Installers put modular network switches of up to 150 kg into four-post 19 inch racks whose depth differs from site to site. The ears of the chassis only keep it in place, so its weight must be carried from below at both sides. We need a rack rail kit that is set to the rack's depth by hand, stays in one piece while handled, and finds its holes without measuring. Two people then lift the chassis on and push it home from the front. After that nothing moves for years. The rooms are dry, and the kit must bond electrically to the rack. It ships with several chassis families, so low cost matters more than smooth travel.

| Item | Target or limit |
|---|---|
| Volume | 8,000 kits a year |
| Rack | EIA-310 / IEC 60297: hole columns 465.1 mm apart, 9.5 mm square holes, M6 cage nuts; 450 mm clear between posts, which are 2 mm sheet with edges rounded 1 mm; 25 mm free outboard of that, between front and rear posts |
| Post spacing, over outer faces | 700 to 900 mm |
| Chassis | 440 to 445.5 mm wide, 600 mm deep behind the front post face, weight centred |
| Load | 150 kg on the pair, with 250 N sideways on one rail at the chassis's rear: no permanent set, chassis stays on both rails |
| Height of kit | 88.1 mm (2U); the ears screw on above it |
| Chassis height at its ears | At most 1 mm over nominal, which is 0.4 mm above the unit line |
| Loaded reach into the unit below | At most 1 mm under the unit line |
| Mass of the pair | At most 4.5 kg |
| Force to set the length | Under 50 N |
| Cost | Aim €35 a kit at the works; tooling up to €100,000 |

The designer's answer:

**1. What the rails have to carry**

Each rail takes 150 × 9.81 / 2 = 736 N. The worst rack has its posts 900 mm apart. The load's centre lies 300 mm behind the front post, so the rear post carries 736 × 300 / 900 = 245 N and the front post 491 N.

The side load acts 600 mm back, so the rear post takes 250 × 600 / 900 = 167 N of it. A thin rail is weak in that direction, so I expect this case to size the telescoping part.

**2. Two ledges, not a shelf**

A shelf would hold the chassis well, but closing the 400 mm between two ledges with 1.5 mm steel adds 400 × 600 × 1.5 × 7.85e-6 = 2.8 kg. On top of about 3.7 kg for the rails, that breaks the 4.5 kg limit. Fixed-length rails would be simpler, but each rack depth would need its own kit.

I choose two handed rails. Each has a front channel with a ledge along its foot and a slider that draws out to the rear. The channel is 627 mm long, so its ledge supports the chassis almost from post to tail.

**3. Getting past the posts**

The posts leave 450 mm and the widest chassis takes 445.5 mm. Only the rail's neck has to share that gap, so the rest of the rail runs in the free space behind the posts. The neck is joggled inward and a flange wraps the post's outer face.

With 1.5 mm sheet the necks measure 449.1 mm over their outer faces and leave 446.1 mm for the chassis. With 2 mm sheet they would leave 445.1 mm, too little, and the pair would weigh about 3.7 × 2 / 1.5 = 4.9 kg. The sheet is therefore 1.5 mm throughout.

**4. The ledge, between two rack units**

A 1.5 mm ledge standing on the unit line would lift the chassis 1.1 mm over nominal. I set its underside 0.4 mm below the line, which makes the lift 0.7 mm.

The ledge is 25 mm wide. A 440 mm chassis pushed against one rail still bears on 25 − 2 − 6.1 = 16.9 mm of the other ledge. A 17 mm ledge would leave 8.9 mm, hardly more than the 8 mm that a rail is estimated to bow. With the whole load at the ledge's tip, 23.8 mm from the bend, the stress is 736 × 23.8 / (580 × 1.5² / 6) = 81 MPa.

**5. A plain track with a separate lower guide**

Ball or roller slides run more smoothly, but this rail moves only at installation, and the €35 aim has no room for them. Steel slides on steel.

The channel's top edge folds outward and down as a hook over the slider. Its lower edge is already used for the ledge, so the slider's lower guide is a separate Z-shaped strip on the outside of the web. The strip must go on after the slider, because the slider is lifted into the hook from below. Welding at that point would burn the zinc, so I use screws.

Running play is 0.4 mm sideways and 0.4 mm upward.

**6. The slider, sized by the side load**

At 900 mm, 274.5 mm of slider stands between the post face and the channel. The side moment there is 167 × 274.5 = 45.8 N·m.

- A flat 73 mm strip has a modulus of 73 × 1.5² / 6 = 27 mm³ and would see about 1,700 MPa.
- Open hems make the slider 10 mm deep. With a 4.5 mm emboss the modulus is about 200 mm³ and the stress 229 MPa.
- The vertical load adds 245 × 274.5 / 2,400 = 28 MPa, which gives 257 MPa in bending. As the load stands on the ledge, beside the slider, it can add a twist of 245 × 32.5 = 8 N·m, whose stress has to be worked out.

Mild steel yielding near 200 MPa would take a set. Sliders are S355MC, which yields at 355 MPa and can be folded and embossed cold. Channels are S420MC, as one spot on their rear edge is estimated above 355 MPa.

**7. Passing the moment across the overlap**

At 900 mm the hems overlap the track by 328 mm. The slider's front end presses on the strip with 245 × 274.5 / 328 = 205 N, and the hook bears on the slider with 245 + 205 = 450 N.

The post spacing decides where that front end lands, and the strip is turned end for end on the other hand, so fourteen M3 screws stand in an even row at 42 mm pitch. One screw alone would see 205 / 5 = 41 MPa in shear. The strip is DC01; its stress under these 205 N and its share of the side load isn't shown yet and must be calculated before release.

The rear flange is set 0.8 mm lower on the rail than the front one. Of this, 0.4 mm takes up the play under the hook and 0.4 mm is camber against sag.

**8. Embosses that also guide**

The channel's emboss rises 2 mm toward the chassis, level with the necks, and stiffens the web. The screw heads stand 0.35 mm proud, so the chassis slides past with 1.65 mm to spare. The slider's emboss points the other way, so the two never meet.

**9. Stops and rack ends**

- A hem across the slider's front end meets a tab under the channel's hook after 303 mm of travel. This keeps the rail in one piece, provided the stop bears the pull, which is still to be tested.
- Pushed home, the slider's neck meets the end of the strip.
- Each flange has four 7.5 mm holes for M6 and two bent tabs that enter the outer square holes of the 2U, with 0.5 mm of play in height.
- With the load at the ledge's tip, the front flange takes a twist of 491 × 32.5 = 16 N·m, or 360 N at each outer screw if those two take it alone.

**10. Making 8,000 kits**

Large progressive dies would make channels and sliders cheaper apiece. Four handed tools with embosses about 550 mm long would, in my judgement, exceed the tooling limit. The money goes into one die for the strip, whose symmetrical holes let it serve both hands.

| Piece | A year | Process | What it asks of the shape |
|---|---|---|---|
| Channel, each hand | 8,000 | Turret punch, brake, drill jig, zinc plating | One thickness; 45° emboss walls; a relief where the hook ends; screw holes drilled after bending, as the countersinks end 0.5 mm from the ledge's bend |
| Slider, each hand | 8,000 | Turret punch, brake, zinc plating | Open hems, notched where they end; emboss no deeper than three thicknesses |
| Guide strip | 16,000 | Progressive die with in-die tapping, zinc plating | Drawn collars that give 2.3 mm of thread |
| Screw ISO 7046 M3x5, locking patch | 224,000 | Bought | Standard head |

Zinc is used rather than paint because it conducts to the rack.

**11. Assembly of a rail**

1. Lay the channel in a handed fixture.
2. Offer the slider to the outside of the web, low down, with its end hem ahead of the stop tab. Lift it into the hook.
3. Lay the strip on the web with its lip over the slider's lower hem.
4. Drive the 14 screws from the chassis side, from the middle outward.
5. Run the slider to both stops, close it, and pack a right with a left rail.

**12. Check against the brief**

| Target | Verdict |
|---|---|
| Rack fit | Met: necks 449.1 mm over both, in 450 mm, and the flange bends, 1.2 mm inside, clear the posts' rounded edges; the rail's body reaches 13.4 mm out from the web's inner face, where 25 mm is free |
| Posts 700 to 900 mm | Met: 640 to 932 mm, with 11 mm of the travel kept for passing the tabs |
| Chassis 440 to 445.5 mm wide | Met with the rails centred on their holes: 446.1 mm clear. The tabs' sideways play can take 1 mm of that, so for the widest chassis the rails must be held outward while they are screwed down |
| No permanent set, both loads | To be tested. The slider's free length sees 257 MPa in bending, with the twist still to be added, and one spot on the channel's rear edge is estimated at 365 to 380 MPa with posts 930 mm apart, where S355MC may yield slightly. The channels are of S420MC, whose 420 MPa clears that by a tenth at a slightly higher price. The estimate is for a 17 mm ledge and has to be redone for the 25 mm one, which can add twist there |
| Chassis stays on both rails | To be tested. Estimated bow is about 8 mm at 930 mm with a 17 mm ledge, which would leave the narrowest chassis 8.9 mm of bearing. The 25 mm ledge leaves it 16.9 mm, about twice the bow, and adds 0.1 kg to the pair; the test has to include any twist that it adds |
| Height 88.1 mm | Met: 87.45 mm from the ledge's underside to the top of the front flange's upper tab |
| Chassis at most 1 mm high at its ears | Met at nominal sizes: 0.7 mm, or 0.95 mm with the tabs' play. That leaves 0.05 mm for sheet and folds, so the ledge's height from the rack holes needs a tolerance, and the worst case a sum with it |
| At most 1 mm into the unit below | Missed at 900 mm, by estimate. With a 17 mm ledge the reach is 1 to 1.7 mm at 930 mm and 0.7 to 1 mm at 813 mm, and the 25 mm ledge can sag further; the tabs' play can add 0.25 mm. The rear flange must sit lower on the slider for more camber; how much has to be worked out with the 25 mm ledge, as the chassis's tail then stands higher in shallow racks. The model doesn't yet have this or the drag spring asked for below, and can't be released without them |
| Mass 4.5 kg | Met: about 3.7 kg |
| Setting force 50 N | To be tested; friction from a rail's own weight is about 0.3 × 18 = 5 N, and the drag spring asked for below makes it about 30 + 5 = 35 N |
| Bonding | To be tested |
| Finds its holes | Met by the tabs: 85.2 mm over both, in square holes that span 85.7 mm |
| Volume | The processes above are chosen for 8,000 kits a year |
| Cost and tooling | Not costed. Plain slides, one common strip and a single die serve them, but both must be priced against €35 a kit and €100,000 before release |

I accept the first and last of these points; the second stays open until the model has its drag spring and the tests are done:

- The tabs locate but don't latch, so the rail must be held until each end has a screw in.
- A rail carried upright can run out to its stop, so holding its length in the hand is missed, and the pull on that stop is still to be tested. A leaf spring in the track must drag on the slider with about 30 N, above a rail's weight of 18 N and, with the 5 N of friction, below the 50 N for setting. It must also keep the tabs in the posts when an unscrewed rail is let go, which has to be tested. The spring's shape, its fixing and its force on zinc, whose friction varies, have to be worked out.
- The running play depends on hems closed over spacers and on screw holes jigged from the hook.

design.py (build123d, millimetres) builds the pieces and their assembly, and ends with product, the parts list, where each made piece names the folder of its shop programs. Its other words: bodies: what moves as one, the first standing still; joints: a tree, each at 0 in the pose drawn; stops: copies that meet at the end of a range; order: each copy with the way it comes from, and how far; show: about six seconds of the product at work; stands: false if it is held, hung or bolted down; mounted: what a wall, door or bench holds; part_of: the larger machine; carries: the load of its use; yearly: how many are made in a year; spec: the ratings, loads, sizes and flows of such a product; tools: tool points with their payload.

FILE: design.py
"""Telescoping bottom-support rails for a switch chassis in a four-post 19 inch rack."""
from math import cos, radians, sin, tan

from build123d import *


# Pieces are drawn for the right rail: +x to the rack's front, +y outward from the web's chassis side, z up from the ledge's underside.

# Sheet
SHEET_T = 1.5
CORNER_R = 1
BEND_R = 1.2  # inside

# Rack ends, to EIA-310: the middle four holes of 2U take M6 screws, the outer two (9.5 square) the locating tabs
RACK_U = 44.45
RACK_GAP = 0.4  # that each unit leaves to its U line
RACK_HOLES = (-22.225, -6.35, 6.35, 22.225)
RACK_HOLE_D = 7.5
RACK_HOLE_Y = 7.5  # with the holes 465.1 apart, necks and embosses leave 446.1 for a chassis of up to 445.5, and the necks take 449.1 of the 450 between the posts
END_LENGTH = 16  # from the flange's outer face to the web
END_LAND = 1.5  # flat between joggle and web
CHANNEL_JOGGLE = 16  # degrees; shallow enough to lie across the brake's die
SLIDER_JOGGLE = 30  # likewise
NECK_HEIGHT = 80
FLANGE_HEIGHT = 76.5
FLANGE_STEP_Y = 1.5
FLANGE_TIP_Y = 14.5
FLANGE_CORNER_R = 2
LOCATOR_SPAN = 85.2  # over both tabs; the square holes span 85.7
LOCATOR_WIDTH = 8.5
LOCATOR_LENGTH = 7

# Channel
CHANNEL_LENGTH = 627
RAIL_HEIGHT = 87
FOLD_LENGTH = 606  # ledge, hook and guide strip
RELIEF_WIDTH = 4  # notch where the hook ends
RELIEF_DEPTH = 6
LEDGE_WIDTH = 25  # keeps the narrowest chassis on both ledges when a rail bows
LEDGE_CORNER_R = 13
HOOK_EDGE_Z = 76
STOP_X = 281
STOP_WIDTH = 8
STOP_DROP = 7.5  # long enough to meet the catch clear of its corner
STOP_CORNER_R = 1.5
EMBOSS_BLEND = 1  # on outside edges; inside ones are left sharp
CHANNEL_EMBOSS_HEIGHT = 2
CHANNEL_EMBOSS_WIDTH = 45
CHANNEL_EMBOSS_LENGTH = 546

# Slider, measured from its flange's outer face
SLIDER_LENGTH = 612
PLAY = 0.4  # in the track, sideways and upward
CAMBER = 0.4  # lifts the ledge's rear end against its sag, and lies within the tabs' play in the posts
HEM_R = 3.5  # makes the slider 10 deep, for 250 N sideways when it is drawn right out
HEM_HEIGHT = 9
HEM_START = 21
NOTCH_DEPTH = 6  # reaches past the hems' bends
CATCH_LENGTH = 8  # the hem across the front end, whose edge meets the stop tab
CATCH_HEIGHT = 52  # passes between the two lips
SLIDER_EMBOSS_HEIGHT = 4.5
SLIDER_EMBOSS_WIDTH = 47
SLIDER_EMBOSS_LENGTH = 552
SLIDER_EMBOSS_X = 315

# Guide strip
STRIP_R = 0.75
STRIP_FOOT_Z = 2
STRIP_STEP_Z = 12
STRIP_LIP_Z = 20.5
COLLAR_HEIGHT = 0.8  # with the sheet, 2.3 of thread

# Screws, ISO 7046 M3x5
SCREW_COUNT = 14
SCREW_PITCH = 42
SCREW_Z = 6
SCREW_D = 3
SCREW_LENGTH = 5
THREAD_PITCH = 0.5
HEAD_D = 5.5
HEAD_HEIGHT = 1.65
RECESS_SPAN = 3.2
RECESS_WIDTH = 0.7
RECESS_DEPTH = 1.8
COUNTERSINK_D = 5.6  # clear of the ledge's bend; its tool of 6 passes 1.5 over the ledge
CLEARANCE_D = 3.6  # leaves a land of a third of the sheet

LEFT_DRAWN_OUT = 102
RIGHT_AT = (-210, -525, 0)
RIGHT_ANGLE = 46.5

RATED_KG = 150  # on the pair
SIDE_LOAD = 250  # newtons, from the chassis on one rail

# The ledge starts at the top of the unit below and holds the chassis 0.7 over its nominal height: within its ear screws' play, and clear of the unit above
RACK_Z = RACK_U + RACK_GAP  # the line between the flange's two units
NECK_Y = -CHANNEL_EMBOSS_HEIGHT  # inner face, level with the emboss
SCREW_XS = [FOLD_LENGTH / 2 + (i - (SCREW_COUNT - 1) / 2) * SCREW_PITCH for i in range(SCREW_COUNT)]
HEAD_PROUD = HEAD_HEIGHT - (COUNTERSINK_D - SCREW_D) / 2  # keeps the cone off the guide strip, and the head well under the emboss
TRACK_WIDTH = 2 * (HEM_R + SHEET_T) + PLAY
LIP_Y = SHEET_T + TRACK_WIDTH
SLIDER_Y = SHEET_T + PLAY / 2
SLIDER_HEIGHT = RAIL_HEIGHT - SHEET_T - PLAY - STRIP_STEP_Z
SLIDER_Z = STRIP_STEP_Z + SLIDER_HEIGHT / 2
REAR_RACK_Z = RACK_Z - PLAY - CAMBER  # in the rack the hook rests on the slider, which takes up the play
HEM_END = SLIDER_LENGTH - CATCH_LENGTH
CATCH_R = (LIP_Y - SLIDER_Y - SHEET_T) / 2  # puts its edge in line with the stop tab
LOCATOR_BEND = (LOCATOR_SPAN - FLANGE_HEIGHT) / 2  # outside radius
STROKE = HEM_END - END_LENGTH - (STOP_X + STOP_WIDTH / 2)


def side_plane(y):
    """Along the rail and up, facing the chassis."""
    return Plane.XZ.offset(-y)


def edges_at(piece, points):
    """The edges whose middles lie at these points."""
    return [min(piece.edges(), key=lambda edge: (edge.center() - point).length) for point in points]


def folded(points, r=BEND_R):
    """Section of the sheet about a centre line, bent with inside radius r."""
    with BuildSketch() as section:
        with BuildLine():
            FilletPolyline(*points, radius=r + SHEET_T / 2)
        trace(line_width=SHEET_T)
    return section.sketch


def hem(r, reach):
    """Section of a fold through 180 degrees, whose legs run from x = 0 to its crown at x = reach."""
    with BuildSketch() as section:
        SlotOverall(2 * reach, 2 * (r + SHEET_T))
        SlotOverall(2 * (reach - SHEET_T), 2 * r, mode=Mode.SUBTRACT)
        Rectangle(reach, 2 * (r + SHEET_T), align=(Align.MAX, Align.CENTER), mode=Mode.SUBTRACT)
    return section.sketch


def emboss(length, width, height, raised):
    """Round-ended panel with walls at 45 degrees: the raised side is rounded at its crest, the hollow side at its mouth."""
    with BuildPart() as panel:
        with BuildSketch():
            SlotOverall(length + 2 * EMBOSS_BLEND, width + 2 * EMBOSS_BLEND)
        extrude(amount=-EMBOSS_BLEND)
        with BuildSketch():
            SlotOverall(length, width)
        extrude(amount=height, taper=45)
        mouth, crest = panel.faces().filter_by(Plane.XY).sort_by(Axis.Z)[-2:]
        fillet(crest.edges() if raised else mouth.inner_wires()[0].edges(), EMBOSS_BLEND)
    return panel.part


def end_line(web_y, joggle):
    """Centre line of a rack end from above: web, joggle, neck, flange."""
    half = SHEET_T / 2
    web, neck = web_y + half, NECK_Y + half
    upper = END_LENGTH - END_LAND - (BEND_R + half) * tan(radians(joggle / 2))
    lower = upper - (web - neck) / tan(radians(joggle))
    return [(END_LENGTH, web), (upper, web), (lower, neck), (half, neck), (half, FLANGE_TIP_Y)]


def rack_end(web_y, joggle):
    """Neck that passes the post's inner edge, and flange that lies on the post's outer face; z = 0 between the two units."""
    t = SHEET_T
    with BuildPart() as end:
        with BuildSketch():
            add(folded(end_line(web_y, joggle)))
        extrude(amount=NECK_HEIGHT / 2, both=True)
        # The flange steps in to free the tabs' bends, and has the rack holes
        with BuildSketch(Plane.YZ):
            with Locations((FLANGE_STEP_Y, 0)):
                Rectangle(FLANGE_TIP_Y, NECK_HEIGHT, align=(Align.MIN, Align.CENTER))
                Rectangle(FLANGE_TIP_Y, FLANGE_HEIGHT, align=(Align.MIN, Align.CENTER), mode=Mode.SUBTRACT)
            with Locations(*[(RACK_HOLE_Y, z) for z in RACK_HOLES]):
                Circle(RACK_HOLE_D / 2)
        extrude(amount=t, mode=Mode.SUBTRACT)
        fillet(end.edges().filter_by(Axis.X).group_by(Axis.Y)[-1], FLANGE_CORNER_R)
        # Locating tabs, bent toward the post
        with BuildSketch(side_plane(RACK_HOLE_Y)):
            with Locations((LOCATOR_LENGTH, 0)):
                RectangleRounded(2 * LOCATOR_LENGTH, LOCATOR_SPAN, LOCATOR_BEND)
                RectangleRounded(2 * (LOCATOR_LENGTH - t), LOCATOR_SPAN - 2 * t, LOCATOR_BEND - t, mode=Mode.SUBTRACT)
                Rectangle(2 * LOCATOR_LENGTH, FLANGE_HEIGHT, mode=Mode.SUBTRACT)
                Rectangle(LOCATOR_LENGTH, LOCATOR_SPAN, align=(Align.MIN, Align.CENTER), mode=Mode.SUBTRACT)
        extrude(amount=LOCATOR_WIDTH / 2, both=True)
        tips = [(LOCATOR_LENGTH, RACK_HOLE_Y + i * LOCATOR_WIDTH / 2, j * (LOCATOR_SPAN - t) / 2) for i in (-1, 1) for j in (-1, 1)]
        fillet(edges_at(end, tips), CORNER_R)
    return end.part


def make_channel_right():
    t = SHEET_T
    with BuildPart() as channel:
        # Ledge, web and hook
        with BuildSketch(Plane.YZ):
            add(folded([(-LEDGE_WIDTH, t / 2), (t / 2, t / 2), (t / 2, HOOK_EDGE_Z)]))
            with Locations((t + TRACK_WIDTH / 2, HOOK_EDGE_Z)):
                add(hem(TRACK_WIDTH / 2, RAIL_HEIGHT - HOOK_EDGE_Z), rotation=90)
        extrude(amount=FOLD_LENGTH)
        fillet(edges_at(channel, [(0, -LEDGE_WIDTH, t / 2)]), LEDGE_CORNER_R)
        # Stop tab under the hook
        with BuildSketch(side_plane(LIP_Y)):
            with Locations((STOP_X, HOOK_EDGE_Z - STOP_DROP)):
                RectangleRounded(STOP_WIDTH, STOP_DROP + STOP_CORNER_R, STOP_CORNER_R, align=(Align.CENTER, Align.MIN))
        extrude(amount=-t)
        # Web on to the front end, with a relief where the hook stops
        with BuildSketch(side_plane(0)):
            with Locations((FOLD_LENGTH, RACK_Z)):
                Rectangle(CHANNEL_LENGTH - END_LENGTH - FOLD_LENGTH, NECK_HEIGHT, align=(Align.MIN, Align.CENTER))
            with Locations((FOLD_LENGTH + RELIEF_WIDTH / 2, RACK_Z + NECK_HEIGHT / 2)):
                RectangleRounded(RELIEF_WIDTH, 2 * RELIEF_DEPTH, CORNER_R, mode=Mode.SUBTRACT)
        extrude(amount=-t)
        with Locations((CHANNEL_LENGTH, 0, RACK_Z)):
            add(rack_end(0, CHANNEL_JOGGLE).mirror(Plane.YZ))
        corners = [(x, LIP_Y + t / 2, HOOK_EDGE_Z) for x in (0, STOP_X - STOP_WIDTH / 2, STOP_X + STOP_WIDTH / 2, FOLD_LENGTH)]
        corners += [(FOLD_LENGTH + RELIEF_WIDTH, t / 2, RACK_Z + NECK_HEIGHT / 2), (FOLD_LENGTH, t / 2, RACK_Z - NECK_HEIGHT / 2)]
        fillet(edges_at(channel, [*corners, (FOLD_LENGTH, -LEDGE_WIDTH, t / 2)]), CORNER_R)
        # Emboss, toward the chassis
        for y, mode in ((0, Mode.ADD), (t, Mode.SUBTRACT)):
            with Locations(Location((FOLD_LENGTH / 2, y, RAIL_HEIGHT / 2), (90, 0, 0))):
                add(emboss(CHANNEL_EMBOSS_LENGTH, CHANNEL_EMBOSS_WIDTH, CHANNEL_EMBOSS_HEIGHT, mode == Mode.ADD), mode=mode)
        # Screw holes
        with Locations(side_plane(0)), Locations(*[(x, SCREW_Z) for x in SCREW_XS]):
            CounterSinkHole(CLEARANCE_D / 2, COUNTERSINK_D / 2, t, counter_sink_angle=90)
    return channel.part


def make_channel_left():
    return make_channel_right().mirror(Plane.XZ)


def make_slider_right():
    t = SHEET_T
    with BuildPart() as slider:
        # Web with an open hem above and below
        with BuildSketch(Plane.YZ.offset(HEM_START)):
            with Locations((SLIDER_Y, SLIDER_Z)):
                Rectangle(t, SLIDER_HEIGHT - 2 * HEM_HEIGHT, align=(Align.MIN, Align.CENTER))
            with Locations((SLIDER_Y + t + HEM_R, SLIDER_Z)), PolarLocations(SLIDER_HEIGHT / 2 - HEM_HEIGHT, 2, 90):
                add(hem(HEM_R, HEM_HEIGHT))
        extrude(amount=HEM_END - HEM_START)
        # Catch hem across the front end
        with BuildSketch(Plane.XY.offset(SLIDER_Z)):
            with Locations((HEM_END, SLIDER_Y + t + CATCH_R)):
                add(hem(CATCH_R, CATCH_LENGTH))
        extrude(amount=CATCH_HEIGHT / 2, both=True)
        # Web back to the rear end, notched where the hems stop; the neck's lower edge is the closed stop
        with BuildSketch(side_plane(SLIDER_Y)):
            with Locations((END_LENGTH, SLIDER_Z)):
                Rectangle(HEM_START - END_LENGTH, SLIDER_HEIGHT - 2 * NOTCH_DEPTH, align=(Align.MIN, Align.CENTER))
        extrude(amount=-t)
        with Locations((0, 0, REAR_RACK_Z)):
            add(rack_end(SLIDER_Y, SLIDER_JOGGLE))
        web = SLIDER_Y + t / 2
        for i in (-1, 1):
            corners = [(x, web, SLIDER_Z + i * (SLIDER_HEIGHT / 2 - NOTCH_DEPTH)) for x in (END_LENGTH, HEM_START)]
            corners += [(x, web + t + 2 * HEM_R, SLIDER_Z + i * (SLIDER_HEIGHT / 2 - HEM_HEIGHT)) for x in (HEM_START, HEM_END)]
            corners += [(END_LENGTH, web, REAR_RACK_Z + i * NECK_HEIGHT / 2), (HEM_END, web, SLIDER_Z + i * CATCH_HEIGHT / 2)]
            fillet(edges_at(slider, corners), CORNER_R)
        # Emboss, away from the chassis
        for y, mode in ((SLIDER_Y + t, Mode.ADD), (SLIDER_Y, Mode.SUBTRACT)):
            with Locations(Location((SLIDER_EMBOSS_X, y, SLIDER_Z), (-90, 0, 0))):
                add(emboss(SLIDER_EMBOSS_LENGTH, SLIDER_EMBOSS_WIDTH, SLIDER_EMBOSS_HEIGHT, mode == Mode.ADD), mode=mode)
    return slider.part


def make_slider_left():
    return make_slider_right().mirror(Plane.XZ)


def strip_line():
    """Centre line of the guide strip: foot, step, lip."""
    half = SHEET_T / 2
    foot, step, lip = SHEET_T + half, STRIP_STEP_Z - half, LIP_Y + half
    return [(foot, STRIP_FOOT_Z), (foot, step), (lip, step), (lip, STRIP_LIP_Z)]


def make_guide_strip():
    t = SHEET_T
    with BuildPart() as strip:
        with BuildSketch(Plane.YZ):
            add(folded(strip_line(), STRIP_R))
        extrude(amount=FOLD_LENGTH)
        fillet(strip.edges().filter_by(Axis.Y).group_by(Axis.Z)[-1], CORNER_R)
        # Drawn collars, tapped M3 in the die; the tap is a 6G one to leave room for the zinc
        seats = [(x, SCREW_Z) for x in SCREW_XS]
        with BuildSketch(side_plane(2 * t)), Locations(*seats):
            Circle((SCREW_D + t) / 2)
        extrude(amount=-COLLAR_HEIGHT)
        with Locations(side_plane(t)), Locations(*seats):
            Hole(SCREW_D / 2, t + COLLAR_HEIGHT)
    return strip.part


def make_screw():
    land = HEAD_HEIGHT - (HEAD_D - SCREW_D) / 2
    with BuildPart() as screw:
        with BuildSketch(Plane.XZ):
            Polygon((0, 0), (0, -SCREW_LENGTH), (SCREW_D / 2, -SCREW_LENGTH), (SCREW_D / 2, -HEAD_HEIGHT), (HEAD_D / 2, -land), (HEAD_D / 2, 0), align=None)
        revolve(axis=Axis.Z)
        # Cross recess
        for plane in (Plane.XZ, Plane.YZ):
            with BuildSketch(plane):
                Polygon((-RECESS_SPAN / 2, 0), (-RECESS_WIDTH, -RECESS_DEPTH), (RECESS_WIDTH, -RECESS_DEPTH), (RECESS_SPAN / 2, 0), align=None)
            extrude(amount=RECESS_WIDTH / 2, both=True, mode=Mode.SUBTRACT)
    return screw.part


if __name__ == "__main__":
    strip, screw = make_guide_strip(), make_screw()
    right = Location(RIGHT_AT, (0, 0, RIGHT_ANGLE))
    screw_places = [right * Location((x, -HEAD_PROUD, SCREW_Z), (90, 0, 0)) for x in SCREW_XS]
    screw_places += [Location((x, HEAD_PROUD, SCREW_Z), (-90, 0, 0)) for x in SCREW_XS]
    assembly = Compound(children=[
        right * make_channel_right(),  # Right channel-1
        right * Location((-END_LENGTH, 0, 0)) * make_slider_right(),  # Right slider-1
        right * strip,  # Guide strip-1
        Location((0, 0, 0)) * make_channel_left(),  # Left channel-1
        Location((-END_LENGTH - LEFT_DRAWN_OUT, 0, 0)) * make_slider_left(),  # Left slider-1
        Location((FOLD_LENGTH, 0, 0), (0, 0, 180)) * strip,  # Guide strip-2
        *[place * screw for place in screw_places],  # Screw
    ])

RIGHT_FRONT = Vector(cos(radians(RIGHT_ANGLE)), sin(radians(RIGHT_ANGLE)), 0)
RIGHT_OUT = Vector(0, 0, 1).cross(RIGHT_FRONT)


def rail_steps(hand, number, out):
    """The slider is offered below the stop tab and lifted into the hook; the strip closes the track under it."""
    lift = STRIP_STEP_Z + SLIDER_HEIGHT - HOOK_EDGE_Z + STOP_DROP + 1
    screws = [f"Screw-{(number - 1) * SCREW_COUNT + i + 1}" for i in range(SCREW_COUNT)]
    return [
        {"put": [f"{hand} channel-1"], "from": [0, 0, 1], "travel": 100},
        {"put": [f"{hand} slider-1"], "path": [[0, 0, -lift], list(out * 30)]},
        {"put": [f"Guide strip-{number}"], "from": list(out), "travel": 20},
        {"put": screws, "from": list(-out), "travel": 33},
    ]


product = {
    "name": "Switch chassis rack rail kit",
    "yearly": 8000,
    "pieces": {
        # Channels are of the cold-forming grade S420MC, sliders of S355MC; both bear inside radii of 0.8 t, and the sliders embosses of 3 t
        "Right channel": {"folder": "channel_right", "material": "structural steel S420", "finish": "zinc steel"},
        "Left channel": {"folder": "channel_left", "material": "structural steel S420", "finish": "zinc steel"},
        "Right slider": {"folder": "slider_right", "material": "structural steel S355", "finish": "zinc steel"},
        "Left slider": {"folder": "slider_left", "material": "structural steel S355", "finish": "zinc steel"},
        "Guide strip": {"folder": "guide_strip", "material": "steel DC01", "finish": "zinc steel"},
        "Screw": {"bought": "countersunk cross-recess screw ISO 7046 M3x5 with locking patch", "material": "steel", "finish": "zinc steel",
                  "threads": [{"male": True, "d": SCREW_D, "pitch": THREAD_PITCH, "from": [0, 0, -HEAD_HEIGHT], "to": [0, 0, -SCREW_LENGTH]}]},
    },
    # The two rails are separate, and only the rack joins their channels into one frame
    "bodies": {"frame": ["Right channel-1", "Left channel-1"], "right slider": ["Right slider-1"], "left slider": ["Left slider-1"]},
    # Each rail fits posts 640 to 930 apart, and opens 13 more to pass its tabs over them; its slider runs free until the rack screws of both flanges fix the length
    "joints": [
        {"name": "right depth", "type": "slide", "on": "frame", "moves": "right slider",
         "at": list(Vector(RIGHT_AT) + RIGHT_OUT * SLIDER_Y + (0, 0, SLIDER_Z)), "axis": list(-RIGHT_FRONT), "range": [0, STROKE]},
        {"name": "left depth", "type": "slide", "on": "frame", "moves": "left slider",
         "at": [0, -SLIDER_Y, SLIDER_Z], "axis": [-1, 0, 0], "range": [-LEFT_DRAWN_OUT, STROKE - LEFT_DRAWN_OUT]},
    ],
    "stops": [
        {"joint": "right depth", "at": 0, "between": ["Right slider-1", "Guide strip-1"]},
        {"joint": "right depth", "at": STROKE, "between": ["Right slider-1", "Right channel-1"]},
        {"joint": "left depth", "at": -LEFT_DRAWN_OUT, "between": ["Left slider-1", "Guide strip-2"]},
        {"joint": "left depth", "at": STROKE - LEFT_DRAWN_OUT, "between": ["Left slider-1", "Left channel-1"]},
    ],
    "order": rail_steps("Right", 1, RIGHT_OUT) + rail_steps("Left", 2, Vector(0, -1, 0)),
    "show": [
        {"move": {"right depth": STROKE, "left depth": STROKE - LEFT_DRAWN_OUT}, "seconds": 2.5},
        {"move": {"right depth": 0, "left depth": -LEFT_DRAWN_OUT}, "seconds": 2.5},
        {"move": {"left depth": 0}, "seconds": 1},
    ],
    # The chassis, 440 to 445.5 wide, stands on the ledges; each channel is bolted to a front post by its flange, each slider to a rear post
    "carries": [{"on": ["Right channel-1", "Left channel-1"], "newtons": RATED_KG * 9.81}],
    "stands": False,
    "mounted": ["Right channel-1", "Left channel-1", "Right slider-1", "Left slider-1"],
    "part_of": "four-post 19 inch rack",
    "spec": {
        "mates": [[copy, "rack 19 rail"] for copy in ("Left channel-1", "Left slider-1")],
        # Eight M6 rack screws a rail, which belong to the rack, come out first
        # Slider and channel are then each eased 6 off their posts, which frees all four tabs, and the rail is taken inward
        "swap": {"pull": [0, 1, 0], "grip": "Left channel-1", "release": "left depth", "tools": True},
        "loads": [{"on": "Left channel-1", "newtons": SIDE_LOAD, "way": [0, -1, 0], "at": [SCREW_XS[1], CHANNEL_EMBOSS_HEIGHT, RAIL_HEIGHT / 2]}],
        "grams": 3710,
        "rated_kg": RATED_KG,
    },
}
